**Hand-over after the visit: panel builder, low-voltage distribution boards**

The customer builds boards for workshops and pump stations. He wants a three-pole moulded case breaker for 160 A feeders. It is switched by hand, and it opens by itself on overload, short circuit and earth leakage. He takes 50,000 a year.

**Fits his boards**
- Flat panel with four M4 screws, 35 mm apart across and 152 mm lengthwise.
- M8 cable lugs with palms up to 20 mm wide, at 35 mm pitch, three at the top and three at the bottom, tightened to 10 N m. The supply is always at the top.
- At most 120 mm wide, 200 mm high and 115 mm deep over the handle, with all three protections inside that space.
- At most 2.5 kg, because one person holds it while starting the screws.

**Electrical**
- 400 V, 50 Hz, 25 kA breaking capacity, 8 kV impulse, to IEC 60947-2.
- Overload: holds at 1.05 times rated current, trips at 1.3 times.
- Short circuit: rides through motor starts up to 8 times rated current, trips at once by 14 times.
- Earth leakage: 30 mA for protecting people, never delayed. Also 300 mA, with an optional delay of about a tenth of a second so that a breaker downstream clears first. The electrician chooses on site.
- At most 40 W of heat at 160 A. The boards are closed and reach 40 °C inside.

**In use**
- One gloved hand, at most 150 N, and the handle must survive that force.
- It must trip even if somebody holds the handle on. The handle must not rest at off while a contact is welded shut.
- The leakage protection is tested from the front without tools.
- 8,000 operations, indoors, with some dust. A worn breaker is replaced whole.

**Price**
His price leaves us a works cost of 45 euros.

The designer's answer:

## What the brief turns into

- **Width.** Two 35 mm pitches, one 30 mm pole room and two 3.5 mm walls make 107 mm.
- **Terminals.** 10 N m on M8 clamps with 10 / (0.2 × 0.008) = 6.2 kN. On 36.6 mm² that is 171 MPa, easy for an 8.8 bolt, which yields at 640 MPa. The moulded seats that keep nut and strap from turning are still to be worked out and tested at 10 N m.
- **Insulation.** 8 kV calls for about 8 mm of air, or a solid wall. Lugs 20 mm wide stand 15 mm apart. At the ring the load straps pass within 5 mm of each other, so they need an insulating coating, 0.25 mm thick and not drawn.
- **Handle.** 150 N at the tip bends the steel yoke inside it. At its 9 mm legs this is 150 × 39 / 40.5 = 144 MPa.
- **Hand speed.** A slow hand would burn the contacts, so springs must do the switching.

## Four choices that fix the layout

| Question | Chosen | Rejected, and why |
|---|---|---|
| Contacts | One swinging arm a pole | Double break: twelve silver tips instead of six, two chutes a pole, and a second contact drop to heat the board |
| Overload and short circuit | Bimetal and magnet in each pole | Electronics with three current transformers: hard to fit into 45 euros |
| Earth leakage | One ring round all three load conductors, inside the case | Separate unit below: two more 18 mm terminal rows and the ring add 55 mm to a breaker of about 161 mm, over the 200 mm limit |
| Case | Pressed glass polyester | Injected glass nylon: quicker to mould, but it takes up moisture and loses stiffness near the heaters |

From the top, each pole runs: lug, arc chute, contacts, crossbar, heater, ring, lug. The mechanism stands over the middle pole. The leakage board lies in a tray in front, round the handle's tower.

## Letting a short circuit open its own contacts

The line strap doubles back under the arm, so the two currents run in opposite directions, 9.25 mm apart over 12 mm. At 25 kA they repel with roughly 2×10⁻⁷ × 25,000² × 12 / 9.25 = 162 N. The strap's lower limb, 15.75 mm from the arm, pulls back with 95 N. The 67 N left make about 48 N at the tip. The contact spring gives 19.5 N × 20.5 / 21.5 = 18.6 N there, so the arm starts to lift before the mechanism moves.

The arc runs into eight steel plates at 4 mm pitch, which split it into nine. Gas leaves through slotted vents at the top, away from the hand.

The copper line strap is 19 × 2.5 mm, narrowed to 16 mm in the loop. At its screw hole 14.5 × 2.5 = 36 mm² are left: 160 / 36 = 4.4 A/mm². With the breaker off, the tips stand about 15 mm apart. The nearest live metal, the arm's keel and the strap's loop, is about 9 mm apart.

## A toggle that the hand cannot slow

Two springs pull the knee of a toggle toward the handle's yoke. Each is stretched 6.6 mm at 20.5 N/mm, which gives 135 N. As the handle moves, their line crosses the links and the toggle snaps over.

- With the breaker on, the springs pull 7.85 mm from the handle's pivot: 2 × 135 × 7.85 = 2.1 N m, or 53 N on the grip, 40 mm from the pivot.
- The crossbar turns 27°. After the tips meet, its last 4° or so swing the arms back by 8° in the bar against their springs, or 3 mm at the tip.
- The upper links hang on a latched cradle, not on the case. When the latch lets go, the toggle collapses even if the handle is held.
- With a welded contact, the springs stay on the "on" side of the yoke's pivot and pull the handle back from off. I estimate 330 N mm against 215 of friction.

## Tripping with a few newtons

The cradle presses on the latch with an estimated 90 N, 4 mm from the latch's pivot. The latch's toe, 16 mm out, rests on a steel catch with 22 N. The catch sits in a trip bar and needs about 40 N mm to slide out; I allow 50. Every release turns this bar.

- **Overload.** A brass heater warms a bimetal. At 160 A, 40 mm of its 40 mm² section gives 1.6 W; copper would give about a quarter of that. A screw sets each pole.
- **Short circuit.** A steel U round the conductor pulls an armature against 3.8 N of spring, also set by a screw.
- **Leakage.** The ring's signal goes to the board, which fires a coil. Its plunger pulls the bar 27.5 mm from the axis, so 2 N is enough.

The coil has 450 ohms and would burn on rectified line voltage. The board is therefore fed from the heaters, behind the contacts, and the trip cuts off its own supply. This relies on the supply being at the top. Two sliders behind a removable window choose sensitivity and delay. The 30 mA must never be delayed, so the delay switch is fed only through the 300 mA contact of the sensitivity switch. At 30 mA the delay slider does nothing.

## Pieces, materials and what 50,000 a year allows

| Pieces | Material | Process | What it asks |
|---|---|---|---|
| Base, cover, crossbar, trip bar, support blocks | Glass polyester (BMC) | Compression moulding | Draft; slides and side pins kept few |
| Front cover, windows, buttons, sliders | Polycarbonate V0 | Injection moulding | Hidden gates |
| Handle | PA6-GF30 V0 | Injection moulding | Hollow grip |
| Ring case, bobbin | PBT-GF30 V0 | Injection moulding | Thin walls |
| Plugs | TPE | Injection moulding | Press fit |
| Straps, arms | Copper, silver plated | Stamping | Bends of 2 mm inside radius |
| Heaters; bimetals | Brass; clad strip | Stamping | Drawn collars for threads |
| Side plates, magnets, arc plates, coil frame | Steel DC01 | Stamping | Zinc plating |
| Yoke, latch, catch | Steel C45 | Stamping, hardening | Flat latch faces |
| Cradle; links | Stainless 420; 304 | Stamping | Cradle hardened, pivot ground |
| Knee and frame pins | 16MnCr5 | Cold heading, case hardening | Soft tenons where riveted |
| Contact tips | AgSnO2 fixed, AgNi moving | Sintering | Flat braze face |
| Chute walls, vents | Vulcanised fibre | Die cutting | Wide webs |
| Springs; terminal bolts | Spring steel; 23MnB4 | Coiling; cold heading | Hooks or closed ends; rolled threads |
| Ring core; coils | Nanocrystalline ribbon; copper wire | Winding | Room for the turns |

**Bought:** all other screws, nuts, washers, threaded inserts, dowel, spring and terminal pins, braids and switches.

## Building it from the back forwards

1. Braze tips, braids, heaters and bimetals. Set the magnets' gaps while each pole lies apart.
2. Press inserts into the base; drop in nuts and line straps.
3. Join crossbar, poles, riveted mechanism, ring and load straps into one unit. Lower it in and screw it down.
4. Add chutes and vents. Calibrate the bimetals while they can still be reached.
5. Put the handle on its yoke, then the cover over it with eight screws.
6. Fit coil, board, buttons and front cover, then terminal bolts and plugs.

## Check against the brief

| Target | Verdict |
|---|---|
| Panel holes, lugs | Holes met: 35 × 152 mm. Palm width met: pockets 21 mm wide at the lug. Palm length met for round ends: a palm 20 mm wide reaches 10 mm past the hole's centre. At the top, a tongue on the strap's upper face would leave only 7.8 mm. The cover's tongue therefore stands 10.4 mm from the centre and holds the strap down by its bend. At the bottom 11 mm is free. Longer palms are to be tried with the customer's lugs. 10 N m is to be tested, once the moulded seats are worked out |
| 120 × 200 × 115 mm | Met: 107 × 180 × 104.4 mm, the depth with the handle in mid-swing |
| 2.5 kg | Met: 2.0 kg |
| 40 W | To be tested: about 28 W estimated with new contacts, 36 W allowed for worn ones |
| 25 kA, 8 kV | 25 kA to be tested; breaking capacity cannot be calculated. 8 kV missed until the load straps are coated and the mechanism is insulated |
| 1.05 and 1.3 times | 1.3 times missed until the latch lets go without grease; then both to be tested at the board's 40 °C and at its coldest, after calibration |
| 8 to 14 times | 14 times missed until the latch lets go without grease; then both to be tested: 9 to 12 estimated |
| 30 and 300 mA, delay | Missed until the latch lets go without grease; then to be tested, 30 mA with the delay slider at either end |
| 150 N | To be tested: 53 N to switch, about 120 N estimated to reset. That the handle survives 150 N isn't shown yet: the plastic grip's socket on the yoke must be worked out first |
| Trips with the handle held | Missed until the latch lets go without grease; the latched cradle then trips whatever the hand does |
| Welded contact | To be tested |
| Leakage test from the front | Met: the button proves the tripping chain, not the 30 mA threshold |
| 8,000 operations, dust | To be tested, after the fatigue sum for the main springs' hooks |
| 45 euros | Not costed yet, and must be before release; served by bimetals and magnets, single break, stamped parts and spring pins |

**Weak spots still open**
- With full friction and no play in the pins, the main springs beat the contact springs by only about 4 %. Stronger springs would raise the hand force. Spring tolerances can use up that lead, so the springs or the links must change to widen it.
- The main springs' hooks work at about 75 % of the wire's strength. That is about the limit for a steady load. If the fatigue sum fails, the springs need thicker wire or a lower load.
- The bimetals are not compensated, so a hot board trips earlier and a cold one later. The customer must name his coldest board. If the shift from there to 40 °C leaves the band of 1.05 to 1.3, a compensating bimetal must be added.

**Weak spots that endanger people**
- The latch needs its grease to let go reliably. Dried out, it could leave someone on a live fault, so its levers and the coil's pull must be worked out for dry, dusty faces and tested on them.
- The mechanism is live at the middle pole. Only 1.7 mm of moulded wall parts the slots for its feet from the outer poles. The steel yoke in the handle is live too: the links must be driven through insulation, not by a pin through the middle arm, and the distances to the mechanism worked out from all live metal in the three poles. The middle calibration screw now passes 2.2 mm from the latch.
- The load straps are bare where they pass close to each other at the ring. They must get their insulating coating.

The model that follows has none of these three changes yet. All three hold up its release, because they guard people.

design.py (build123d, millimetres) builds the pieces and their assembly, and ends with product, the parts list, where each made piece names the folder of its shop programs. Its other words: bodies: what moves as one, the first standing still; joins: how the copies of a body hold; joints: a tree, each at 0 in the pose drawn; after: joints that move first; stops: copies that meet at the end of a range; loops: pins that close a linkage; followers: pushed along until they touch; springs: their two ends; order: each copy with the way it comes from, and how far; show: about six seconds of the product at work; stands: false if it is held, hung or bolted down; mounted: what a wall, door or bench holds; slings: cloth or cord fast to two bodies; bends: pressed aside as the other moves; yearly: how many are made in a year; spec: the ratings, loads, sizes and flows of such a product; tools: tool points with their payload; harnesses: wires and cables with their ends, holds and runs, cut to length. Part 1 of 3:

FILE: design.py
"""Three-pole moulded case circuit breaker, 160 A, with thermal, magnetic and earth leakage releases.

Sizes are given with the breaker on its back: x across, y from the load end, z out from the panel.
"""
from math import acos, atan2, cos, degrees, dist, radians, sin, tan

from build123d import *


# Case
WIDTH, HEIGHT, PITCH = 107, 180, 35
POLES = (-PITCH, 0, PITCH)
SIDES = (-1, 1)
HALF = WIDTH / 2
DRAFT, WALL, PLAY = 0.55, 2.5, 0.2
SEAM, SHOULDER, DECK, FACE, SURROUND_TOP = 48, 70, 75, 79, 85
SIDE_LINE, SIDE_STEP, SIDE_RECESS, END_STEP = 29, 0.25, 1.5, 5
BANDS = ((58.5, 73.5), (108.5, 123.5))
KEYS, KEY_H = ((61, 68), (109, 116)), 4
SIDE_PANEL = (40, 142, 58, 64.5)
STEP_Y, FACE_Y, FACE_SEAM = 149.5, (42.5, 140), 67
POCKET_W, POCKET_L = 21.3, 18
BARRIER_SLOT = (4, 6)
DIMPLE, END_PIT = (66, 2, 4), (48.7, 63.5, 2.6, 6)  # seats of a terminal shield: z, width, length; x, z, width, length
MOUNT_Y, MOUNT_D, MOUNT_BORE, MOUNT_SEAT, PLUG_D = 14, 4.5, 9.9, 10, 9.6  # ISO 273 holes for M4 panel screws
PLUG_GRIP = 0.4
SCREW_Y, CORNER_X, SCREW_WELL, SCREW_SEAT = 24, 49.3, 7.3, 62.5
MOUNTS = [(s * PITCH / 2, y) for y in (MOUNT_Y, HEIGHT - MOUNT_Y) for s in SIDES]
COVER_SCREWS = [(s * x, y) for y in (SCREW_Y, HEIGHT - SCREW_Y) for x in (PITCH / 2, CORNER_X) for s in SIDES]
FLOOR, PAD, BACK_SEAT, SHEET_T = 3.5, 7.5, 5, 0.5
BACK_SHEET = (-49, 49, 53, 160)
ROOM, MIDDLE_ROOM, INSIDE = 15, 17, 50  # half widths of the pole rooms and of the whole inside
BAY, ROOM_END, TOWER = (28.3, 47.6), 152, (70, 128.8)
CEILING, TRAY, VAULT, ROOF, TRAY_END = 57.5, 60, 67, 73, 135
BAFFLE_T, BAFFLE_SLOT, LAP = 3, 7, (1.6, 4.5)
LEAD_GROOVE = (136, 138.7, 70.5)
FEET, FOOT_X, FOOT_Z, FOOT_W = (80.5, 121.5), 21.2, 33, 8
HOOKS, HOOK_W, HOOK_Z = (56, 124), 6, 68
INSERT_D, INSERT_L, INSERT_HOLE = 4.1, 6, 4.12
FOOT_SCREWS = [(s * FOOT_X, y) for s in SIDES for y in FEET]

# Front
SURROUND = (-18.5, 18.5, 69, 135.5)
WINDOW = (-10.7, 10.7, 80, 129)
SLOT_Y, SURROUND_GAP = (88.8, 118), 0.25
STRIP, STRIP_Z = (-41, 41, 47.3, 62.3), 78
CONTROL_Y = 54.8
WIDE_PANE, SMALL_PANE, PANE_H, PANE_T = (-27, 25), (34.5, 8.6), 12, 1.2  # middle and width
CLIP_W, CLIP_T, CLIP_BARB, CLIP_Z = 4, 1.2, 0.5, 71
TEST_X, TEST_COLLAR, TEST_CAP = 0, (12, 9.4), (9, 6)
TRIP_X, TRIP_CAP, TRIP_TOP = 20, (10.4, 7), 81.2
STEM_X, STEM_Y, STEM_T, STEM_TIP, STEM_R = 23.2, (52, 64.5), 2.4, 54.3, 0.8
BUTTON_TRAVEL, BUTTON_SPRING_X, BUTTON_SEATS = 3, 18.3, (64, 79.4)
TEST_GAP, SWITCH_TRAVEL, SWITCH_H, PEG_D = 0.5, 0.25, 5, 1.8
TEST_PEGS = [(TEST_X, CONTROL_Y + s * 6) for s in SIDES]
SLIDERS, SLIDER_W, SLIDER_TRAVEL = (-28.4, -22.8), 4, 2

# Handle
GRIP_W, GRIP_Y, GRIP_TOP, HUMP_Y = 20, (102.5, 112.7), 104, 117.7
SHROUD_R, DRUM_R, SHROUD_T, SHROUD_X, SHROUD_ENDS = 22.7, 26, 1.6, 16.4, (13.4, 3)
SOCKET_X, SOCKET_W, SOCKET_Z, GRIP_WALL = 16.1, 13.8, 67, 2.2

# Current path
BAR_T, BAR_W, BAR_R = 2.5, 19, 2
TERMINAL_Y, TERMINAL_Z, PEDESTAL, LUG_HOLE = 11, 37, 32.5, 8.4  # pads for M8 lugs with palms to 20 wide, hole to DIN 46235
TERMINALS = [(x, y) for y in (TERMINAL_Y, HEIGHT - TERMINAL_Y) for x in POLES]
BOLT_HEAD, BOLT_L, BOLT_SOCKET = (10.5, 7), 20, (6, 4.5)
NUT_H, WASHER_T, PLAIN_WASHER, PEDESTAL_Y = 6.8, 2, (15, 1.6), 3.1
LIP_Y, LIP_Z, RISER_Y, LOOP_Y = 180, 15, 159.9, 125
CONTACT_Y, TIP_L, FIXED_TIP_T, MOVING_TIP_T = 137, 8, 2, 1.5
LOOP_TOP = PAD + 2 * BAR_T + 2 * BAR_R
RUNNER_Y, RUNNER_Z, RUNNER_L, RUNNER_T = 145.7, 13, 8, 4
ARM_T, ARM_KEEL, ARM_TAIL = 5, (-9, -11), 3
BRAID_W, BRAID_T, BRAID_Y, BRAID_LAP = 16, 4.5, 83, 6
HEATER_W, HEATER_Y, HEATER_TOP, HEATER_SCREW_Y, HEATER_TAG = 16, (47, 87), 31, 72.5, (4, 7)
LINK_Z, CROSS_Y, THROUGH_X, JOINT_WASHER, KEY_HOLE = 21.5, 28.9, 14, (9, 1), 9.5

# Arc chute
CHUTE_Y, CHUTE_HALF, CHUTE_TOP, FIBRE_T = (132, 149.8), 12.1, 52, 1.5
PLATES, PLATE_PITCH, FIRST_PLATE, TAB_L = 8, 4, 19, 8
TAB_PROUD, TAB_SPREAD = 0.9, 0.8
PLATE_LEVELS = [FIRST_PLATE + i * PLATE_PITCH for i in range(PLATES)]

# Mechanism: pivots as (y, z) with the breaker on
CROSSBAR, ARM_PIN, KNEE, LINK_PIN = (95, 22), (115.5, 22), (109.8, 40), (104.5, 67.3)
# While a contact is welded shut the main springs pass on the line side of the yoke's pivot, and pull the handle back from off
YOKE, ANCHOR, RESET_PIN = (102.3, 59), (110.5, 77.7), (120.8, 55.5)
CRADLE, LATCH, STOP_PIN, TRIP_BAR, ARMATURE = (118.3, 47.4), (76, 48.5), (89.4, 69.3), (60, 41), (70, 27.8)
MIDWAY, OFF, RESET, OPEN, TRIPPED, UNLATCHED, TRIP_TURN, PULL_IN, WIPE = 8.5, 27, 30, 27, 18.5, 15, 12, 20, 8  # degrees
CRADLE_OVER, LATCH_OVER = 2.3, 5  # degrees past their latched places, at reset
RESET_CAM, RAMP_ANGLE = 63, 47  # degrees from the panel
STEEL_T, STEEL_R, LEVER_T, YOKE_R = 1.5, 1, 2, 2.3
PIN_D, PIN_HOLE, TENON_D, EYE_R, STUD_D, SLEEVE_D = 4, 4.08, 3, 4.4, 5, 6
STOP_D, ARM_HOLE, LATCH_HOLE = 5, 4.2, 4.15
SET_HEAD, COUNTERSINK, HOOK_GROOVE = (4.4, 0.7), 5.6, (3.4, 2)
FRAME_X, YOKE_X, LINK_X, SPRING_X = 14.3, 12.6, 1.1, 7.7  # inner faces; middle of the springs
BRIDGE_W, HOOK_BAR, HOOK_SLOT = 9, 2, 3.5
BRIDGE_Y = ANCHOR[0] + (HOOK_BAR - BRIDGE_W) / 2
NOSE_Y, NOSE_Z, BITE = 79.3, 56.5, 1.3  # latch faces and pivots are greased
CATCH_Z, LATCH_SPRING_Z, LATCH_SPRING_Y = 49, 45.6, (64.5, 71.5)
JOURNAL_D, BLOCK_Y, BLOCK_Z, SPRING_FLOOR, CHANNEL_FLOOR = 10, (-5.5, 25), (-16, 5.5), -14, -7
SHAFT_D, PADDLE_T, RAMP_TOP, HEEL = 6, 2.5, 15.2, (4.5, -9.5)

# Releases
MAGNET_T, MAGNET_R, EAR_X, HINGE_D, WING_GAP, MAGNET_TAB = 2.5, 1.3, 6.8, 2.5, 6.2, (13, 13)
HEATER_Z = PAD + MAGNET_T + BAR_T
BIMETAL_Y, BIMETAL_T, BIMETAL_W, ADJUSTER = 52, 1, 15, (4.2, 51)
ADJUSTER_L, ADJUSTER_GAP = 8, 0.5  # the gap to the trip bar when cold
HEATER_THREAD, BIMETAL_THREAD = 4, 1.8  # lengths, with their collars
MAGNET_X, MAGNET_Y, FLAP_Z, GAP_SCREW_Y, STRIKER = 9.6, (54, 73.8), 20, 62.5, (66.9, 34.4)
RING_Y, RING_L, RING_WINDOW, RING_BUILD, POTTING_TOP = 32, 11, (35, 28, 3), 7, 10.7
RING_Z = FLOOR + RING_BUILD + RING_WINDOW[1] / 2
COIL_X, COIL_Y, COIL_Z, COIL_L, COIL_SCREW = 35, 72, 68.5, 24, (22.8, 80)
PLUNGER_D, PLUNGER_HEAD, POLE_L, STROKE = 5, (8, 1.5), 6, 5.2
BOBBIN_Y, BOBBIN_L, BOBBIN_D, COIL_D = COIL_Y + STEEL_T + PLAY / 2, COIL_L - 2 * STEEL_T - PLAY, (7.4, 11.5), 11.2
COIL_PIN, PIN_BLOCK, COIL_PINS = (0.8, 6), (3, 11, 2.5), [(-8.2, s * 3.5) for s in SIDES]
COIL_TAGS = [(COIL_X + x, BOBBIN_Y + BOBBIN_L + COIL_PIN[1], COIL_Z - y) for x, y in COIL_PINS]
PLUNGER_Y = TRIP_BAR[0] - PADDLE_T / 2
PLUNGER_L = COIL_Y + COIL_L - STEEL_T - POLE_L - STROKE - PLUNGER_Y
BOARD_Z, BOARD_T = 64, 1.6
BOARD_TOP = BOARD_Z + BOARD_T
TEST_FOOT = BOARD_TOP + SWITCH_H + TEST_GAP
BOARD = [(-42, 46, 1), (13, 46, 1), (13, 66.5, 1), (-21, 66.5, 1), (-21, 134.2, 1), (-46.5, 134.2, 1), (-46.5, 62, 1), (-42, 62, 1)]
BOARD_SCREWS = [(9, 62.5), (-38, 50), (-24.8, 77)]
BOARD_POSTS, SWITCH_PINS = [(-14, 63), (6, 49), (-38, 126)], (-2.5, 0, 2.5)
RING_PADS, LEAD_HOLE = [(-14.5 + 3.6 * i, 48.5) for i in range(4)], (-45.5, 48.5)
LINE_PADS, COIL_PADS = [(-42 + 8.25 * i, 131.7) for i in range(3)], [(-31.5, 110.3), (-39, 100.8)]
RING_TOP, RING_LEADS_X = RING_Z + (RING_WINDOW[1] + RING_BUILD) / 2, (RING_PADS[0][0] + RING_PADS[-1][0]) / 2
TAP, LEAD_Z = (HEATER_Y[0] + BAR_T / 2, HEATER_TOP + HEATER_TAG[1]), 71  # the board is fed from a tag on each heater

# Springs: wire, outside, active coils, free length, fitted length
HOOK_REACH = (2.6, 2.1)  # of the loops, past the knee and the bridge
MAIN_L = round(dist(KNEE, ANCHOR) + sum(HOOK_REACH), 1)
MAIN_SPRING = (1.8, 9, 14, MAIN_L - 6.6, MAIN_L)
CONTACT_SPRING = (0.8, 7, 6, 17.7, -ARM_TAIL - SPRING_FLOOR)
LATCH_SPRING = (0.4, 4, 6, 10, LATCH_SPRING_Y[1] - LATCH_SPRING_Y[0])
ARMATURE_SPRING = (0.45, 5.4, 5, 13, FLAP_Z - HEATER_Z)
BUTTON_SPRING = (0.45, 4.2, 14, 20, BUTTON_SEATS[1] - BUTTON_SEATS[0])
TEST_SPRING = (0.3, 3, 6, 7.5, TEST_FOOT - BOARD_TOP)
HANDLE_SPRING, HANDLE_SPRING_X = (1.2, 3.75, 1.5, 1), (13.5, 16.6)  # wire, radius, pitch, whole turns; planes of the tail and of its hook
TAIL_ANGLE, TAIL_L, TAIL_R, TAIL_HOOK, TAIL_HOLE, LEG_L = -150, 6.3, 1.5, 3, 2, 12

CUT, KEEP = Mode.SUBTRACT, Mode.INTERSECT
ON_Z = (Align.CENTER, Align.CENTER, Align.MIN)


def turned(point, pivot, angle):
    y, z, a = point[0] - pivot[0], point[1] - pivot[1], radians(angle)
    return pivot[0] + y * cos(a) - z * sin(a), pivot[1] + y * sin(a) + z * cos(a)


def outline(*corners):
    """A face from its corners; a third number rounds that corner."""
    with BuildSketch() as sketch:
        Polygon(*[c[:2] for c in corners], align=None)
        for x, y, r in [c for c in corners if len(c) == 3 and c[2]]:
            fillet(sketch.vertices().sort_by_distance((x, y, 0))[0], r)
    return sketch.face()


def rect(x0, x1, y0, y1, r=0):
    (x0, x1), (y0, y1) = sorted((x0, x1)), sorted((y0, y1))
    return outline((x0, y0, r), (x1, y0, r), (x1, y1, r), (x0, y1, r))


def tile(x, y, w, h, r=0):
    return rect(x - w / 2, x + w / 2, y - h / 2, y + h / 2, r)


def disc(x, y, d):
    return Face(Wire.make_circle(d / 2)).moved(Pos(x, y))


def each_pole(half, y0, y1, r=0):
    return [rect(x - half, x + half, y0, y1, r) for x in POLES]


def merged(faces, less=()):
    with BuildSketch() as sketch:
        add(faces)
        for face in less:
            add(face, mode=CUT)
    return sketch.faces()


def drafted(faces, z0, z1, mode=Mode.ADD, angle=DRAFT):
    """Extrudes faces from z0 to z1, narrowing by the mould's draft."""
    root = Plane((0, 0, z0), z_dir=(0, 0, z1 - z0))
    prisms = [Solid.extrude(Pos(0, 0, z0) * face, (0, 0, z1 - z0)) for face in faces]
    return add([p.draft(p.faces().filter_by(Plane.XY, reverse=True), root, angle) for p in prisms], mode=mode)


def straight(faces, a, b, mode=Mode.ADD, plane=Plane.XY):
    """Extrudes faces of a plane from a to b along its normal."""
    return extrude([plane.offset(a).location * face for face in faces], amount=b - a, dir=plane.z_dir, mode=mode)


def bent(points, t, r):
    """The section of sheet that is bent along a centre line."""
    with BuildSketch() as section:
        with BuildLine():
            FilletPolyline(*points, radius=r + t / 2)
        trace(line_width=t)
    return section.faces()


def hairpin(y, z0, z1, t, lower_end, upper_end):
    """The section of a strip that doubles back about y, between the levels z0 and z1."""
    middle, d = (z0 + z1) / 2, z1 - z0
    bow = merged([disc(y, middle, d)], [disc(y, middle, d - 2 * t), rect(y, y + d, z0, z1)])
    return merged([*bow, rect(y, lower_end, z0, z0 + t), rect(y, upper_end, z1 - t, z1)])


def about(part, x=0, y=0, z=0):
    """Puts a piece's origin on its pivot or seat."""
    return Part([solid.transform_shape(Matrix(Pos(-x, -y, -z).wrapped.Transformation())) for solid in part.solids()])


def stepped(*steps, start=0, bore=0):
    """A round piece from (diameter, length) steps along z."""
    with BuildPart() as piece:
        for d, length in steps:
            with Locations((0, 0, start)):
                Cylinder(d / 2, length, align=ON_Z)
            start += length
        if bore:
            Hole(bore / 2)
    return piece.part


# ---- Housing

def case_plan(half, less=()):
    """The case from the front, with the slots for phase barriers."""
    w, length = BARRIER_SLOT
    slots = [tile(s * PITCH / 2, y, w, 2 * length, 1.6) for s in SIDES for y in (0, HEIGHT)]
    narrow = half - SIDE_RECESS
    return merged([rect(-half, half, END_STEP, HEIGHT - END_STEP, 1), rect(-narrow, narrow, 0, HEIGHT, 1)], [*slots, *less])


def room_plan():
    """Three pole rooms that open into the bay of the ring core, with piers for the mechanism's feet and under the front cover's hooks."""
    rooms = [rect(-INSIDE, INSIDE, *BAY), *each_pole(ROOM, BAY[0], ROOM_END), rect(-MIDDLE_ROOM, MIDDLE_ROOM, BAY[0], TOWER[1])]
    piers = [rect(s * MIDDLE_ROOM, s * (FOOT_X + 5), y - FOOT_W / 2 - 2, y + FOOT_W / 2 + 2) for s in SIDES for y in FEET]
    return merged(rooms, piers + [rect(s * (INSIDE - 4.7), s * HALF, HOOKS[1] - 5.5, TOWER[1]) for s in SIDES])


def laps(play=0):
    """The lips that lap the seam beside the outer chutes."""
    return [rect(s * (INSIDE - 5 * play), s * (INSIDE + LAP[0] + play), TOWER[1] + 1.5 - play, ROOM_END + play) for s in SIDES]


def make_base():
    with BuildPart() as base:
        for half, z in ((HALF, SIDE_LINE), (HALF - SIDE_STEP, 0)):
            drafted(case_plan(half, [rect(s * (half - SIDE_RECESS), s * WIDTH, *band) for s in SIDES for band in BANDS]), SEAM, z)
        drafted([rect(s * INSIDE, s * (HALF - SIDE_RECESS), *key) for s in SIDES for key in KEYS], SEAM, SEAM + KEY_H)
        drafted(laps(), SEAM, SEAM + LAP[1])
        # Terminal pockets, each with a pedestal for its nut and two cheeks under its strap
        half = POCKET_W / 2
        drafted(each_pole(half, -2, BAY[0] + 2) + each_pole(half, ROOM_END - 2, HEIGHT + 2), SEAM, PEDESTAL, CUT)
        drafted(each_pole(half, -2, PEDESTAL_Y) + each_pole(half, HEIGHT - PEDESTAL_Y, HEIGHT + 2), SEAM, FLOOR, CUT)
        under = TERMINAL_Z - BAR_T
        drafted([rect(x + s * 5.5, x + s * half, y - 6.3, y + 6.3) for x, y in TERMINALS for s in SIDES], PEDESTAL, under - PLAY)
        with BuildSketch(mode=Mode.PRIVATE) as nuts:
            with Locations(*TERMINALS):
                RegularPolygon(13.3 / 2, 6, major_radius=False)
        drafted(nuts.faces(), under, under - NUT_H, CUT)
        drafted([disc(*p, 11) for p in TERMINALS], PEDESTAL, FLOOR, CUT)
        # Pole rooms, exhaust throats, seats of the conductors and ribs for magnets and chutes
        drafted(merged([*room_plan(), *each_pole(half, ROOM_END - 2, RISER_Y + 0.8)]), SEAM, FLOOR, CUT)
        drafted(each_pole(8, MAGNET_Y[0], HEATER_SCREW_Y + MAGNET_TAB[1] / 2, 3) + each_pole(8.5, LOOP_Y, ROOM_END + 2, 1), FLOOR, PAD)
        drafted([rect(x + s * 12, x + s * 17.5, TOWER[1] - 2, CHUTE_Y[0] - 0.1) for x in POLES for s in SIDES], FLOOR, LOOP_TOP)
        drafted([rect(x + s * (MAGNET_X + MAGNET_T + PLAY), x + s * room, MAGNET_Y[0] + 1, MAGNET_Y[1] - 1)
                 for x, room in zip(POLES, (ROOM, MIDDLE_ROOM, ROOM)) for s in SIDES], FLOOR, HEATER_Z + 1)
        # Saddles of crossbar and trip bar, seats of the mechanism, grooves for the cover's tongues
        for (y, z), d in ((CROSSBAR, JOURNAL_D), (TRIP_BAR, SHAFT_D)):
            r = d / 2 + 0.15
            saddle = merged([disc(y, z + 0.1, 2 * r), outline((y - r, z + 0.1), (y + r, z + 0.1), (y + r + 0.3, SEAM), (y - r - 0.3, SEAM))])
            straight(saddle, -PITCH, PITCH, CUT, Plane.YZ)
        drafted([tile(0, y, 2 * FOOT_X + 6.6, FOOT_W + 0.7) for y in FEET], SEAM, FOOT_Z, CUT)
        drafted([disc(*p, INSERT_HOLE) for p in FOOT_SCREWS], FOOT_Z, FOOT_Z - INSERT_L - 1.5, CUT)
        drafted([disc(*p, INSERT_HOLE) for p in COVER_SCREWS], SEAM, SEAM - INSERT_L - 1.5, CUT)
        drafted([tile(s * PITCH / 2, sum(CHUTE_Y) / 2, 1.8, 21) for s in SIDES], SEAM, SEAM - 2.5, CUT)
        # Mounting bores; from the back, screw wells, the sheet's recess and coring
        drafted([disc(*p, MOUNT_BORE) for p in MOUNTS], SEAM, MOUNT_SEAT, CUT)
        wells = [(x, y) for x in POLES for y in (HEATER_SCREW_Y, RUNNER_Y)]
        drafted([disc(*p, MOUNT_D + PLAY) for p in MOUNTS + wells], MOUNT_SEAT, 0, CUT)
        drafted([disc(*p, 8.8) for p in wells], 0, BACK_SEAT, CUT)
        drafted([rect(*BACK_SHEET, 3)], 0, SHEET_T + 0.1, CUT)
        drafted(each_pole(10, 20, 25, 1), 0, PEDESTAL - 4, CUT)
    return base.part


def make_cover():
    with BuildPart() as cover:
        # Terminal notches, and the raised surround with the two legend fields
        notches = [tile(x, y, POCKET_W, 2 * POCKET_L, 2.5) for x in POLES for y in (0, HEIGHT)]
        drafted(case_plan(HALF, notches), SEAM, DECK)
        straight([
            outline((-1, SHOULDER), (FACE_Y[0] - 0.1, SHOULDER), (FACE_Y[0], DECK), (-1, DECK)),
            outline((STEP_Y + 0.3, SHOULDER), (HEIGHT + 1, SHOULDER), (HEIGHT + 1, DECK), (STEP_Y, DECK))], -WIDTH, WIDTH, CUT, Plane.YZ)
        rim = cover.edges().filter_by_position(Axis.Z, SHOULDER - 0.01, SHOULDER + 0.01)
        fillet([e for e in rim if e.length < WIDTH / 2], 0.6)
        drafted([rect(*SURROUND, 2.5)], DECK, SURROUND_TOP, angle=1.5)
        fillet(cover.edges().group_by(Axis.Z)[-1], 1.5)
        drafted([rect(*WINDOW, 0.8)], SURROUND_TOP, SURROUND_TOP - WALL, CUT)
        add(shield_seats(), mode=CUT)
        # Screw wells, open to the side at the corners, and bores for the panel screws
        wells = [disc(*p, SCREW_WELL) for p in COVER_SCREWS]
        mouths = [rect(x, 1.2 * x, y - 3.2, y + 3.2) for x, y in COVER_SCREWS if abs(x) == CORNER_X]
        drafted(merged(wells + mouths), SHOULDER, SCREW_SEAT, CUT)
        straight([disc(*p, 3.5) for p in COVER_SCREWS], SHOULDER - 8, SHOULDER, CUT)
        straight([disc(*p, PLUG_D) for p in MOUNTS], SHOULDER - 2.5, SHOULDER, CUT)
        drafted([disc(*p, PLUG_D) for p in MOUNTS], SHOULDER - 2.5, SHOULDER - 8, CUT)
        drafted([disc(*p, 3.9) for p in COVER_SCREWS] + [disc(*p, PLUG_D) for p in MOUNTS], SEAM, SHOULDER - 8, CUT)
        drafted(key_notches(), SEAM, SEAM + KEY_H + PLAY, CUT)
        for a, b in ((-WIDTH, 0.5 - HALF), (HALF - 0.5, WIDTH)):
            straight([rect(*SIDE_PANEL)], a, b, CUT, Plane.YZ)
        # Pole rooms: a slotted baffle parts each chute from the mechanism, and a step holds it down
        baffle = TOWER[1], TOWER[1] + BAFFLE_T
        drafted(merged(room_plan(), [rect(-HALF, HALF, *baffle)]), SEAM, CHUTE_TOP + PLAY, CUT)
        drafted([rect(x + s * BAFFLE_SLOT / 2, x + s * (ROOM - 0.3), *baffle) for x in POLES for s in SIDES], SEAM, LOOP_TOP + 0.5)
        drafted(laps(PLAY), SEAM, SEAM + LAP[1] + PLAY, CUT)
        drafted(merged(room_plan(), [rect(-HALF, HALF, TOWER[1], TRAY_END + 3)]), SEAM, CEILING, CUT)
        drafted([rect(-INSIDE, INSIDE, BAY[0] + WALL, FACE_Y[0] - 1), *each_pole(ROOM, TRAY_END + 3, ROOM_END - WALL)], SEAM, VAULT, CUT)
        add(tower(), mode=CUT)
        drafted([rect(-GRIP_W / 2 - 0.5, GRIP_W / 2 + 0.5, *SLOT_Y)], SURROUND_TOP - WALL, ROOF, CUT, -DRAFT)
        # Tongues that close the saddles, the walls between the chutes and the load terminals, and hold the straps down
        for (y, z), d in ((CROSSBAR, JOURNAL_D), (TRIP_BAR, SHAFT_D)):
            drafted([rect(s * MIDDLE_ROOM, s * (PITCH - ROOM), y - d / 2, y + d / 2) for s in SIDES], SEAM, z + d / 2 + 0.3)
        drafted([tile(s * PITCH / 2, sum(CHUTE_Y) / 2, 1.4, 20) for s in SIDES], SEAM, SEAM - 2)
        drafted(each_pole(POCKET_W / 2 - 0.3, POCKET_L + 4, POCKET_L + 7), SEAM, TERMINAL_Z + PLAY)
        drafted(each_pole(2, ROOM_END + 1.5, HEIGHT - TERMINAL_Y - 10.4), SEAM, TERMINAL_Z - 1.4)  # on the strap's bend, behind the lug's palm
        # Tray of the leakage unit, with posts, the trip button's guide, the plunger's stop and ledges for the front cover's hooks
        tray = merged([rect(-INSIDE, INSIDE, FACE_Y[0] + WALL, TRAY_END, 1)], [rect(ROOM - PITCH, PITCH - ROOM, TOWER[0] - WALL, HEIGHT)])
        ledges = [rect(s * (INSIDE - 1), s * HALF, y - 4, y + 4) for s in SIDES for y in HOOKS]
        drafted(merged(tray, ledges), DECK, TRAY, CUT)
        drafted(hook_cores(), SEAM, HOOK_Z, CUT)
        y0, y1, z = LEAD_GROOVE
        drafted(merged([rect(-PITCH, PITCH, TRAY_END - 1, y1)], [rect(ROOM - PITCH, PITCH - ROOM, 0, y0)]), DECK, z, CUT)
        drafted([disc(*p, 5.5) for p in BOARD_SCREWS] + [disc(*p, 4) for p in BOARD_POSTS], TRAY, BOARD_Z)
        straight([disc(*p, 1.8) for p in BOARD_SCREWS], CEILING + 1.2, BOARD_Z, CUT)
        straight([disc(*COIL_SCREW, 1.8)], TRAY - 6, TRAY, CUT)
        guide = DECK - BUTTON_TRAVEL
        drafted(merged([stem(2.2), disc(BUTTON_SPRING_X, CONTROL_Y, BUTTON_SPRING[1] + 4)]), TRAY, guide)
        drafted([stem(0.15)], guide, CEILING, CUT)
        drafted([disc(BUTTON_SPRING_X, CONTROL_Y, BUTTON_SPRING[1] + 0.6)], guide, BUTTON_SEATS[0], CUT)
        rest = PLUNGER_Y - PLUNGER_HEAD[1]
        drafted([rect(COIL_X - 4, COIL_X + 4, rest - WALL, rest)], TRAY, COIL_Z)
        drafted([rect(COIL_X + 6.7, COIL_X + 8.7, COIL_Y + 3, COIL_Y + COIL_L - 3)], TRAY, TRAY + 2)
        straight(tray_holes(), CEILING, TRAY, CUT)
    return cover.part


def tower():
    """The mechanism's room, roofed close over the handle's shroud and drum."""
    with BuildPart() as room:
        drafted([rect(-MIDDLE_ROOM, MIDDLE_ROOM, *TOWER)], SEAM, SURROUND_TOP)
        straight(merged([rect(0, HEIGHT, SEAM, ROOF), disc(*YOKE, 2 * SHROUD_R + 0.5)]), -HALF, HALF, KEEP, Plane.YZ)
        add(drum(DRUM_R + 0.25, GRIP_W + 1.2))
        drafted([rect(-ROOM, ROOM, TOWER[0] + 2, SLOT_Y[0] - 6, 1)], ROOF, SURROUND_TOP - 2 * WALL)
    return room.part


def drum(radius, width):
    """A segment about the handle's pivot, on the line side of the grip."""
    with BuildPart() as segment:
        drafted([rect(-width / 2, width / 2, BRIDGE_Y + SOCKET_W / 2 + PLAY, HEIGHT)], YOKE[1], SURROUND_TOP)
        straight([disc(*YOKE, 2 * radius)], -HALF, HALF, KEEP, Plane.YZ)
    return segment.part


def shield_seats():  # the dimples in the notches run out at the line end, for one slide
    (z, w, length), (x, *pit) = DIMPLE, END_PIT
    with BuildPart() as seats:
        drafted([tile(pole + s * POCKET_W / 2, z, 1.6, w, 0.7) for pole in POLES for s in SIDES], 0, length)
        drafted([tile(s * x, *pit, 0.6) for s in SIDES], 0, 1.2)
    return Plane.XZ.offset(-HEIGHT) * seats.part


def stem(grow=0):
    """The flat stem of the trip button."""
    return rect(STEM_X - STEM_T / 2 - grow, STEM_X + STEM_T / 2 + grow, STEM_Y[0] - grow, STEM_Y[1] + grow)


def key_notches():
    return [rect(s * (INSIDE - 1), s * WIDTH, a - PLAY, b + PLAY) for s in SIDES for a, b in KEYS]


def hook_cores():
    return [rect(s * (INSIDE - 3.1), s * (INSIDE - 0.1), y - 3.5, y + 3.5) for s in SIDES for y in HOOKS]


def tray_holes():
    """Ways for the trip bar's fork and the leads."""
    return [tile(COIL_X, TRIP_BAR[0] + 2, 11.5, 8, 1), disc(*LEAD_HOLE, 5),
            rect(RING_PADS[0][0] - 1.5, RING_PADS[-1][0] + 1.5, RING_PADS[0][1] - 2.5, RING_PADS[0][1] + 2, 1)]


def control_holes():
    buttons = [tile(x, CONTROL_Y, w + 0.5, h + 0.5, 1.4) for x, (w, h) in ((TEST_X, TEST_COLLAR), (TRIP_X, TRIP_CAP))]
    return buttons + [tile(x, CONTROL_Y, SLIDER_W + 0.4, SLIDER_W + SLIDER_TRAVEL + 0.4) for x in SLIDERS]


def clip_slots():
    x, w = WIDE_PANE
    return [tile(x + s * (w - 2) / 2, CONTROL_Y, 2, CLIP_W + 0.5) for s in SIDES]


def make_front_cover():
    half, under = HALF - 0.25, FACE - WALL
    x0, x1, y0, y1 = SURROUND
    with BuildPart() as front:
        drafted([rect(-half, half, *FACE_Y, 0.8)], DECK, FACE)
        fillet(front.edges().group_by(Axis.Z)[-1], 0.6)
        drafted([rect(WALL - half, half - WALL, FACE_Y[0] + WALL, FACE_Y[1] - WALL, 1)], DECK, under, CUT)
        # The opening that locates it on the surround, and the seam line above the control strip
        straight([rect(x0 - SURROUND_GAP, x1 + SURROUND_GAP, y0 - SURROUND_GAP, y1 + SURROUND_GAP, 2.7)], under, FACE, CUT)
        straight([tile(0, FACE_SEAM, 2 * WIDTH, 0.5)], FACE - 0.3, FACE, CUT)
        # Control strip with the seats of both panes and the well of the setting sliders
        x, w = WIDE_PANE
        drafted([tile(x, CONTROL_Y, w + 2, PANE_H + 2, 2), tile(SMALL_PANE[0], CONTROL_Y, SMALL_PANE[1] + 2, PANE_H + 2, 2)], under, DECK - 0.5)
        drafted([rect(*STRIP, 1)], FACE, STRIP_Z, CUT)
        straight([tile(x, CONTROL_Y, w, PANE_H, 1.8) for x, w in (WIDE_PANE, SMALL_PANE)], STRIP_Z - PANE_T, STRIP_Z, CUT)
        straight([tile(x, CONTROL_Y, w - 2, PANE_H - 1.4, 1.2)], DECK + 1, STRIP_Z, CUT)
        # Ledges and slots for the wide pane's clips, and a nick to prise it out
        drafted([tile(x + s * (w + 1) / 2, CONTROL_Y, 2, CLIP_W + 2) for s in SIDES], under, CLIP_Z)
        drafted(clip_slots(), STRIP_Z - PANE_T, CLIP_Z, CUT)
        drafted([tile(x, CONTROL_Y + PANE_H / 2 + 1, 7, 3.6)], under, DECK - 0.5)
        straight([tile(x, CONTROL_Y + PANE_H / 2, 4, 2.8)], DECK + 1, STRIP_Z, CUT)
        straight([tile(TRIP_X, CONTROL_Y, 13.6, 11, 1)], STRIP_Z - 0.2, STRIP_Z, CUT)
        ticks = [tile(x + s * 3.9, CONTROL_Y + e * SLIDER_TRAVEL / 2, 1.8, 0.5) for x, s in zip(SLIDERS, SIDES) for e in SIDES]
        straight(ticks, DECK + 0.8, STRIP_Z, CUT)
        straight(control_holes(), DECK - 1, FACE, CUT)
        # Snap hooks
        x = INSIDE - 1.1
        hook = [(x - 1.5, under), (x - 1.2, HOOK_Z - 2), (x - 0.1, HOOK_Z - 2), (x + 0.6, HOOK_Z - 0.5), (x + 0.6, HOOK_Z), (x - 0.1, HOOK_Z),
                (x, DECK), (x + WALL, DECK), (x + WALL, under)]
        for y in HOOKS:
            straight([outline(*[(s * a, b) for a, b in hook]) for s in SIDES], -y - HOOK_W / 2, -y + HOOK_W / 2, plane=Plane.XZ)
    return front.part


def make_handle():
    (y, z), (low, high) = YOKE, GRIP_Y
    with BuildPart() as socket:  # it sits on the bridge of the yoke and closes round its legs
        drafted([tile(0, BRIDGE_Y, 2 * SOCKET_X, SOCKET_W)], z + SHROUD_R, SOCKET_Z)
        drafted([tile(0, y, 2 * YOKE_X - PLAY, HEIGHT)], SOCKET_Z, ANCHOR[1], CUT)
        straight([disc(y, z, 2 * SHROUD_R - PLAY)], -HALF, HALF, KEEP, Plane.YZ)
    with BuildPart() as handle:
        grip = outline((low, z), (HUMP_Y + 0.2, z), (HUMP_Y - 0.1, 85.5, 3), (high + 0.2, 88.5, 4), (high, GRIP_TOP, 4.5), (low + 0.45, GRIP_TOP, 4.5))
        straight([grip], -HALF, HALF, plane=Plane.YZ)
        drafted([tile(0, y, GRIP_W + 0.5, HEIGHT)], z, GRIP_TOP + 1, KEEP)
        fillet([e for e in handle.edges() if abs(e.center().X) > 5 and e.center().Z > z + 1], 0.8)
        add(drum(DRUM_R, GRIP_W + 0.5))  # the cradle's horn swings inside it
        straight([disc(y, z, 2 * SHROUD_R)], -HALF, HALF, plane=Plane.YZ)
        add(handle_underside(), mode=CUT)
        drafted([tile(0, y, 2 * SHROUD_X, HEIGHT)], z, GRIP_TOP + 1, KEEP)
        add(socket.part)
        drafted([yoke_room()], SOCKET_Z, ANCHOR[1], CUT)
        drafted([hook_room()], SOCKET_Z, ANCHOR[1] + 3, CUT)
        for end, top in ((high - 1.9, GRIP_TOP - 2.5), (HUMP_Y - GRIP_WALL, 84)):
            drafted([rect(GRIP_WALL - GRIP_W / 2, GRIP_W / 2 - GRIP_WALL, low + 2.3, end, 1)], z + 14, top, CUT)
    return about(handle.part, 0, *YOKE)


def yoke_room():
    return tile(0, BRIDGE_Y, 2 * (YOKE_X + STEEL_T + PLAY), BRIDGE_W + 0.3)


def hook_room():
    return tile(0, ANCHOR[0], 2 * SPRING_X + HOOK_GROOVE[1] + 0.6, MAIN_SPRING[1] + 1.2)


def handle_underside():
    y, z = YOKE
    with BuildPart() as room:
        ends = [rect(0, y, 0, z + SHROUD_ENDS[0]), rect(y, HEIGHT, 0, z + SHROUD_ENDS[1])]
        straight(merged([disc(y, z, 2 * (SHROUD_R - SHROUD_T)), *ends]), -WIDTH, WIDTH, plane=Plane.YZ)
        add(drum(DRUM_R - SHROUD_T, GRIP_W - 2 * GRIP_WALL + 1))
    return room.part


def make_plug():
    with BuildPart() as plug:
        Cylinder((PLUG_D + PLUG_GRIP) / 2, 3, align=ON_Z)
        fillet(plug.edges().sort_by(Axis.Z)[-1], 0.7)
        drafted([disc(0, 0, PLUG_D + PLUG_GRIP)], 0, -3, angle=6)
        drafted([disc(0, 0, PLUG_D - 3)], -3, 1.5, CUT)
    return plug.part


def make_wide_window():
    x, z = (WIDE_PANE[1] - PLAY) / 2, CLIP_Z + PANE_T - STRIP_Z
    clip = [(x - CLIP_T, 0), (x - CLIP_T + 0.1, z - 1.8), (x, z - 1.8), (x + CLIP_BARB, z - CLIP_BARB), (x, z), (x, 0)]
    with BuildPart() as pane:
        straight([tile(0, 0, 2 * x, PANE_H - PLAY, 1.8)], 0, PANE_T)
        straight([outline(*[(s * a, b) for a, b in clip]) for s in SIDES], -CLIP_W / 2, CLIP_W / 2, plane=Plane.XZ)
    return pane.part


def make_small_window():
    with BuildPart() as pane:
        straight([tile(0, 0, SMALL_PANE[1] - PLAY, PANE_H - 0.8, 1.8)], 0, PANE_T)
    return pane.part


def make_test_button():
    (w, h), flange = TEST_COLLAR, FACE - WALL - DECK
    with BuildPart() as button:
        drafted([tile(0, 0, w + 2.5, 16, 1)], 0, flange)
        drafted([tile(0, 0, w, h, 1.2)], flange, STRIP_Z - DECK + 0.2)
        drafted([tile(0, 0, *TEST_CAP, 1.2)], flange, FACE - DECK + 0.8)
        fillet(button.edges().group_by(Axis.Z)[-1], 0.5)
        drafted([tile(0, 0, 7, 4.4, 1)], 0, 2, CUT)
        # A blade works the switch; its two pegs carry the springs and run in the board
        drafted([tile(0, 0, 3.2, 5)], 2, 0)
        drafted([tile(0, 0, 3, 15)], 0, TEST_FOOT - DECK)
        drafted([disc(0, y - CONTROL_Y, PEG_D) for _, y in TEST_PEGS], TEST_FOOT - DECK, BOARD_Z - 2 - DECK)
    return button.part


def make_trip_button():
    (w, h), flange = TRIP_CAP, FACE - WALL
    with BuildPart() as button:
        drafted([stem()], DECK, STEM_TIP)
        fillet(button.edges().group_by(Axis.Z)[0].filter_by(Axis.X), STEM_R)
        drafted([rect(TRIP_X - (w + WALL) / 2, TRIP_X + (w + WALL) / 2, CONTROL_Y - (h + WALL) / 2, STEM_Y[1] + 0.5, 1)], DECK, flange)
        drafted([tile(TRIP_X, CONTROL_Y, w, h, 1.4)], flange, TRIP_TOP)
        fillet(button.edges().group_by(Axis.Z)[-1], 0.7)
        drafted([disc(BUTTON_SPRING_X, CONTROL_Y, BUTTON_SPRING[1] + 0.4)], DECK, BUTTON_SEATS[1], CUT)
    return about(button.part, TRIP_X, CONTROL_Y, DECK)


def make_slider():
    with BuildPart() as slider:
        drafted([tile(0, 0, SLIDER_W, SLIDER_W, 0.5)], 0, 5)
        drafted([tile(0, 0, SLIDER_W + 1, SLIDER_W + 2 * SLIDER_TRAVEL + 1, 0.5)], 0, 2.6)  # keeps it under the front cover
        straight([tile(0, 0, 1.65, 2.15)], 0, 2.6, CUT)
    return slider.part


def make_back_sheet():  # insulates the screw heads from the panel
    x0, x1, y0, y1 = BACK_SHEET
    with BuildPart() as sheet:
        with BuildSketch():
            RectangleRounded(x1 - x0 - 1, y1 - y0 - 1, 3)
        extrude(amount=SHEET_T)
    return sheet.part


# ---- Current path and arc control

def make_terminal_bolt():
    return make_socket_screw(8, BOLT_L, BOLT_HEAD, BOLT_SOCKET)


def make_line_strap():
    t, top = BAR_T / 2, TERMINAL_Z - BAR_T / 2
    with BuildPart() as strap:
        with BuildSketch(Plane.YZ):
            add(bent([(LIP_Y - t, LIP_Z), (LIP_Y - t, top), (RISER_Y - t, top), (RISER_Y - t, PAD + t), (CONTACT_Y, PAD + t)], BAR_T, BAR_R))
            add(hairpin(LOOP_Y, PAD, LOOP_TOP, BAR_T, CONTACT_Y, RUNNER_Y - RUNNER_L / 2))
        extrude(amount=BAR_W / 2, both=True)
        straight([disc(0, HEIGHT - TERMINAL_Y, LUG_HOLE), disc(0, RUNNER_Y, 4.5)], 0, SEAM, CUT)
        straight([tile(0, LIP_Z + 8, 6, 5, 1)], -HEIGHT, BAR_T - LIP_Y, CUT, Plane.XZ)
        straight([rect(s * HEATER_W / 2, s * BAR_W, 0, TOWER[1]) for s in SIDES], 0, SEAM, CUT)  # clears the mechanism's piers
    return about(strap.part, 0, RUNNER_Y, PAD)


def make_support_block():
    with BuildPart() as block:
        drafted([rect(-BAR_W / 2, BAR_W / 2, LOOP_Y + 6 - RUNNER_Y, RUNNER_L / 2, 1)], 0, 2 * BAR_R)
        straight([tile(0, 0, 2 * BAR_W, RUNNER_L + 0.6)], RUNNER_Z - PAD - BAR_T, 2 * BAR_R, CUT)
        x, z = BAR_W / 2, 2 * BAR_R
        straight([outline((s * x, z - 1.5), (s * x, z), (s * (x - 4), z)) for s in SIDES], -BAR_W, BAR_W, CUT, Plane.XZ)  # leads it into the strap
        Hole(4.5 / 2)
    return block.part


def make_arc_runner():  # also the nut of the line strap's screw
    with BuildPart() as runner:
        with BuildSketch():
            RectangleRounded(BAR_W, RUNNER_L, 1)
        extrude(amount=RUNNER_T)
        Hole(4 / 2)
    return runner.part


def make_tip(width, t):
    with BuildPart() as tip:
        Box(width, TIP_L, t, align=ON_Z)
        chamfer(tip.edges().group_by(Axis.Z)[-1], 0.3)
    return tip.part


def make_fixed_tip():
    return make_tip(TIP_L, FIXED_TIP_T)


def make_moving_tip():
    return make_tip(ARM_T, MOVING_TIP_T)


def make_contact_arm():  # its keel meets the crossbar when the contacts part
    end, seat = CONTACT_Y + TIP_L / 2 - ARM_PIN[0], LOOP_TOP + FIXED_TIP_T + MOVING_TIP_T - ARM_PIN[1]
    tail, (y, z) = BRAID_Y - ARM_PIN[0], ARM_KEEL
    with BuildPart() as arm:
        with BuildSketch():
            add(outline((tail, -ARM_TAIL, 1), (y, -ARM_TAIL, 2), ARM_KEEL, (y + 6.5, z, 2), (7, seat, 3), (end, seat),
                        (end, 7, 5), (tail + 10, 7, 3), (tail + BRAID_LAP + 0.5, ARM_TAIL), (tail, ARM_TAIL)))
            Circle(ARM_HOLE / 2, mode=CUT)
        extrude(amount=ARM_T / 2, both=True)
    return arm.part


def arm_channels():
    """Their floors end where the keels of the arms stop."""
    half, stop = ARM_T / 2 + 0.3, ARM_PIN[0] - CROSSBAR[0] + turned(ARM_KEEL, (0, 0), -WIPE)[0] - 0.15
    with BuildPart() as channels:
        drafted(each_pole(half, BLOCK_Y[0] - 2, BLOCK_Y[1] + 2), BLOCK_Z[1], CHANNEL_FLOOR)
        drafted(each_pole(half, stop, BLOCK_Y[1] + 2), BLOCK_Z[1], BLOCK_Z[0])
    return channels.part


def make_crossbar():
    pin = ARM_PIN[0] - CROSSBAR[0]
    with BuildPart() as bar:
        straight([disc(0, 0, JOURNAL_D)], -PITCH, PITCH, plane=Plane.YZ)
        blocks = [rect(x - half, x + half, *BLOCK_Y, 1) for x, half in zip(POLES, (8, YOKE_X - PLAY, 8))]
        drafted(blocks, 0, BLOCK_Z[0])
        drafted(blocks, 0, BLOCK_Z[1])
        y, z = BLOCK_Y[0], BLOCK_Z[1]
        straight([outline((y, z - 2.5), (y + 2.5, z), (y, z))], -HALF, HALF, CUT, Plane.YZ)  # clears the braids
        y, z = BLOCK_Y[1], BLOCK_Z[0]
        straight([outline((y, z + 11), (y - 11, z), (y, z))], -HALF, HALF, CUT, Plane.YZ)  # clears the line straps
        for x in (ROOM - PITCH - 1.8, PITCH - ROOM + 1.8):
            revolve(outline((x - 1.4, 0), (x + 1.4, 0), (x + 0.8, 7), (x - 0.8, 7)), Axis.X)  # collars against gas and tracking
        add(arm_channels(), mode=CUT)
        drafted([disc(x, 0, CONTACT_SPRING[1] + 0.9) for x in POLES], BLOCK_Z[1], SPRING_FLOOR, CUT)
        straight([disc(pin, 0, PIN_HOLE)], -HALF, HALF, CUT, Plane.YZ)
    return bar.part


def make_braid():
    with BuildPart() as braid:
        with BuildSketch(Plane.YZ):
            add(hairpin(0, 0, ARM_PIN[1] + ARM_TAIL + BRAID_T - HEATER_Z, BRAID_T, HEATER_Y[1] - BRAID_Y, BRAID_LAP))
        extrude(amount=BRAID_W / 2, both=True)
    return braid.part


def make_heater():
    y, z = HEATER_Y[0] + BAR_T / 2, HEATER_Z - BAR_T / 2
    with BuildPart() as heater:
        with BuildSketch(Plane.YZ):
            add(bent([(y, HEATER_TOP), (y, z), (HEATER_Y[1], z)], BAR_T, BAR_R))
        extrude(amount=HEATER_W / 2, both=True)
        straight([tile(0, y, HEATER_TAG[0], BAR_T)], HEATER_TOP, TAP[1])  # the board's lead is wrapped round it and soldered
        for d, mode in ((4 + BAR_T, Mode.ADD), (4, CUT)):  # drawn collars, tapped
            straight([disc(0, HEATER_SCREW_Y, d)], HEATER_Z - BAR_T, HEATER_Z - BAR_T + HEATER_THREAD, mode)
            straight([disc(0, LINK_Z, d)], -HEATER_Y[0] - HEATER_THREAD, -HEATER_Y[0], mode, Plane.XZ)
        straight([disc(0, GAP_SCREW_Y, 2.5)], 0, HEATER_Z, CUT)
    return about(heater.part, 0, HEATER_SCREW_Y, HEATER_Z)


def make_middle_load_strap():
    y, z = HEATER_Y[0] - BAR_T / 2, TERMINAL_Z - BAR_T / 2
    with BuildPart() as strap:
        with BuildSketch(Plane.YZ):
            add(bent([(TERMINAL_Y - 8, z), (y, z), (y, LINK_Z - 7.5)], BAR_T, BAR_R))
        extrude(amount=BAR_W / 2, both=True)
        straight([disc(0, TERMINAL_Y, LUG_HOLE)], 0, SEAM, CUT)
        straight([disc(0, LINK_Z, 4.5)], -BIMETAL_Y, 0, CUT, Plane.XZ)
    return about(strap.part, 0, TERMINAL_Y, TERMINAL_Z)


def make_right_load_strap():
    """Runs in to the ring core, through it, and out again to its terminal."""
    t, edge = BAR_T / 2, PITCH + BAR_W / 2
    low, high, top = CROSS_Y + t, HEATER_Y[0] - t, TERMINAL_Z - t
    with BuildPart() as strap:
        straight(bent([(edge, low), (THROUGH_X + t, low), (THROUGH_X + t, high), (edge - 1.5, high)], BAR_T, BAR_R), LINK_Z - BAR_W / 2, LINK_Z + BAR_W / 2)
        straight(bent([(low, LINK_Z), (low, top), (TERMINAL_Y - 8, top)], BAR_T, BAR_R), edge - BAR_W, edge, plane=Plane.YZ)
        straight([disc(PITCH, TERMINAL_Y, LUG_HOLE)], 0, SEAM, CUT)
        straight([disc(PITCH, LINK_Z, 4.5)], -BIMETAL_Y, -RING_Y, CUT, Plane.XZ)
        straight([disc(PITCH, LINK_Z, KEY_HOLE)], -RING_Y, 0, CUT, Plane.XZ)  # passes the joint's bolt, washer and driver
    return about(strap.part, PITCH, TERMINAL_Y, TERMINAL_Z)


def make_left_load_strap():
    return mirror(make_right_load_strap(), Plane.YZ)


def make_arc_plate(spread=TAB_SPREAD):  # its tabs are spread outside the walls
    x, y = CHUTE_HALF, (CHUTE_Y[1] - CHUTE_Y[0]) / 2
    with BuildPart() as plate:
        with BuildSketch():
            add(outline((-x, -y, 1), (x, -y, 1), (x, y, 4), (-x, y, 4)))
            Rectangle(2 * (x + FIBRE_T), TAB_L)
            add([tile(s * (x + FIBRE_T + TAB_PROUD / 2), 0, TAB_PROUD, TAB_L + spread) for s in SIDES])
            add(outline((-6.5, -y - 1), (6.5, -y - 1), (4, 2, 2), (0, 5, 1), (-4, 2, 2)), mode=CUT)
        extrude(amount=STEEL_T)
    return plate.part


def make_chute_wall():
    with BuildPart() as wall:
        with BuildSketch():
            Rectangle(CHUTE_Y[1] - CHUTE_Y[0], CHUTE_TOP - FLOOR, align=(Align.CENTER, Align.MIN))
            with Locations(*[(0, z + STEEL_T / 2 - FLOOR) for z in PLATE_LEVELS]):
                Rectangle(TAB_L + 0.1, STEEL_T + 0.1, mode=CUT)
        extrude(amount=FIBRE_T / 2, both=True)
    return wall.part


def make_vent_plate():
    height = CEILING - PAD - BAR_T - PLAY
    with BuildPart() as vent:
        with BuildSketch():
            Rectangle(2 * ROOM - 1.5, height, align=(Align.CENTER, Align.MIN))
            with Locations((0, height / 2)), GridLocations(0, 6.5, 1, 6):
                SlotOverall(18, 3.2, mode=CUT)
        extrude(amount=FIBRE_T)
    return vent.part


# ---- Operating mechanism

def make_right_side_plate():
    open_stop = turned(ARM_PIN, CROSSBAR, OPEN)[1] + PIN_D / 2
    on_stop, reset_stop = RESET_PIN[1] - PIN_D / 2, turned(RESET_PIN, YOKE, RESET)[1] + PIN_D / 2
    edge, x = FOOT_Z + 3.5, FRAME_X + STEEL_T / 2
    with BuildPart() as plate:
        with BuildSketch(Plane.YZ.offset(FRAME_X)):
            add(outline((56, 34.5, 1), (70, 34.5, 1), (72, edge), (87, edge), (87, 23, 1), (103.5, 23, 1), (103.5, open_stop), (115, open_stop),
                        (115, edge), (128, edge, 0.8), (128, 44, 2), (123, on_stop, 0.8), (117.8, on_stop, 0.8), (117.8, reset_stop, 0.8), (121.4, reset_stop, 0.5),
                        (118.8, 71.2, 1), (114.3, 71.2, 1), (114.3, 65.5, 1), (111, 63.5, 2), (96.5, 63.5, 1), (92, 71), (86.7, 71), (82.5, 60.5), (79, 55, 3),
                        (72, 53, 3), (66, 47.5, 3), (56, 47.5, 1)))
            add(disc(*STOP_PIN, 6.6))
            with Locations(YOKE, CRADLE, LATCH, STOP_PIN):
                Circle(TENON_D / 2 + 0.05, mode=CUT)
            with Locations(Vector(CRADLE) + on_tangent(TAIL_ANGLE, -TAIL_L)):
                Circle(TAIL_HOLE / 2, mode=CUT)
            with Locations(CROSSBAR):
                Circle(JOURNAL_D / 2 + 0.15, mode=CUT)
            with Locations((TRIP_BAR[0] - 5, TRIP_BAR[1])):
                SlotCenterToCenter(10, SHAFT_D + 0.2, mode=CUT)
        extrude(amount=STEEL_T)
        for y in FEET:
            foot = bent([(x, edge + 1), (x, FOOT_Z + STEEL_T / 2), (FOOT_X + 3, FOOT_Z + STEEL_T / 2)], STEEL_T, STEEL_R)
            straight(foot, -y - FOOT_W / 2, -y + FOOT_W / 2, plane=Plane.XZ)
            straight(merged([disc(FOOT_X, y, 3.4), tile(FOOT_X + 2, y, 4, 3.4)]), FOOT_Z, FOOT_Z + STEEL_T, CUT)
    return about(plate.part, FRAME_X, *YOKE)


def make_left_side_plate():
    return mirror(make_right_side_plate(), Plane.YZ)

def make_yoke():
    (y, z), x, top = YOKE, YOKE_X + STEEL_T / 2, ANCHOR[1] - STEEL_T / 2
    low, high, r = BRIDGE_Y - BRIDGE_W / 2, BRIDGE_Y + BRIDGE_W / 2, STUD_D / 2 + 0.08
    with BuildPart() as yoke:
        straight(bent([(-x, 40), (-x, top), (x, top), (x, 40)], STEEL_T, YOKE_R), -HEIGHT, 0, plane=Plane.XZ)
        with BuildSketch(Plane.YZ):
            add(outline((y - 6, z - 4, 1), (110, z - 4, 4), (RESET_PIN[0] - 1, RESET_PIN[1] - 2.8), (RESET_PIN[0] + 1.8, RESET_PIN[1] + 3),
                        (high, z + 6, 2), (high, FACE), (low, FACE), (low, z + 6.5, 1), (y - 6, z + 4.5, 3)))
            with Locations(RESET_PIN):
                Circle(PIN_D / 2 + 1.7)
                Circle(PIN_D / 2, mode=CUT)
            with Locations((y, z - 5)):
                SlotCenterToCenter(10, 2 * r, rotation=90, mode=CUT)  # rocks on the stud
        extrude(amount=HALF, both=True, mode=KEEP)
        slots = [tile(s * SPRING_X, ANCHOR[0] - (HOOK_BAR + HOOK_SLOT) / 2, HOOK_GROOVE[1], HOOK_SLOT, 0.8) for s in SIDES]
        straight(slots, top - STEEL_T, FACE, CUT)  # for the springs' hooks, whose bars are coined round
    return about(yoke.part, 0, *YOKE)


def make_cradle(pivot=PIN_HOLE):
    pin = turned(RESET_PIN, YOKE, OFF)
    cam = [turned((pin[0] + run, pin[1] + PIN_D / 2), pin, RESET_CAM) for run in (-10, 2)]  # the edge that the reset pin lifts
    with BuildPart() as cradle:
        with BuildSketch():
            add(outline((NOSE_Y, NOSE_Z), (NOSE_Y, NOSE_Z - 2.8, 0.5), (85.8, NOSE_Z - 2.8, 2), (90, 49, 3), (109, 49, 3), (116, 44.5), (118, 50), (*cam[0], 1.5),
                        (*cam[1], 0.8), (116.5, 68.5, 1), (106, 68.5), (100.2, 68.5), (95, 60, 3), (89, NOSE_Z, 2)))
            for place, hole in ((CRADLE, pivot), (LINK_PIN, PIN_HOLE)):
                with Locations(place):
                    Circle(EYE_R + 0.2)
                    Circle(hole / 2, mode=CUT)
        extrude(amount=LEVER_T / 2, both=True)
    return about(cradle.part, *CRADLE)
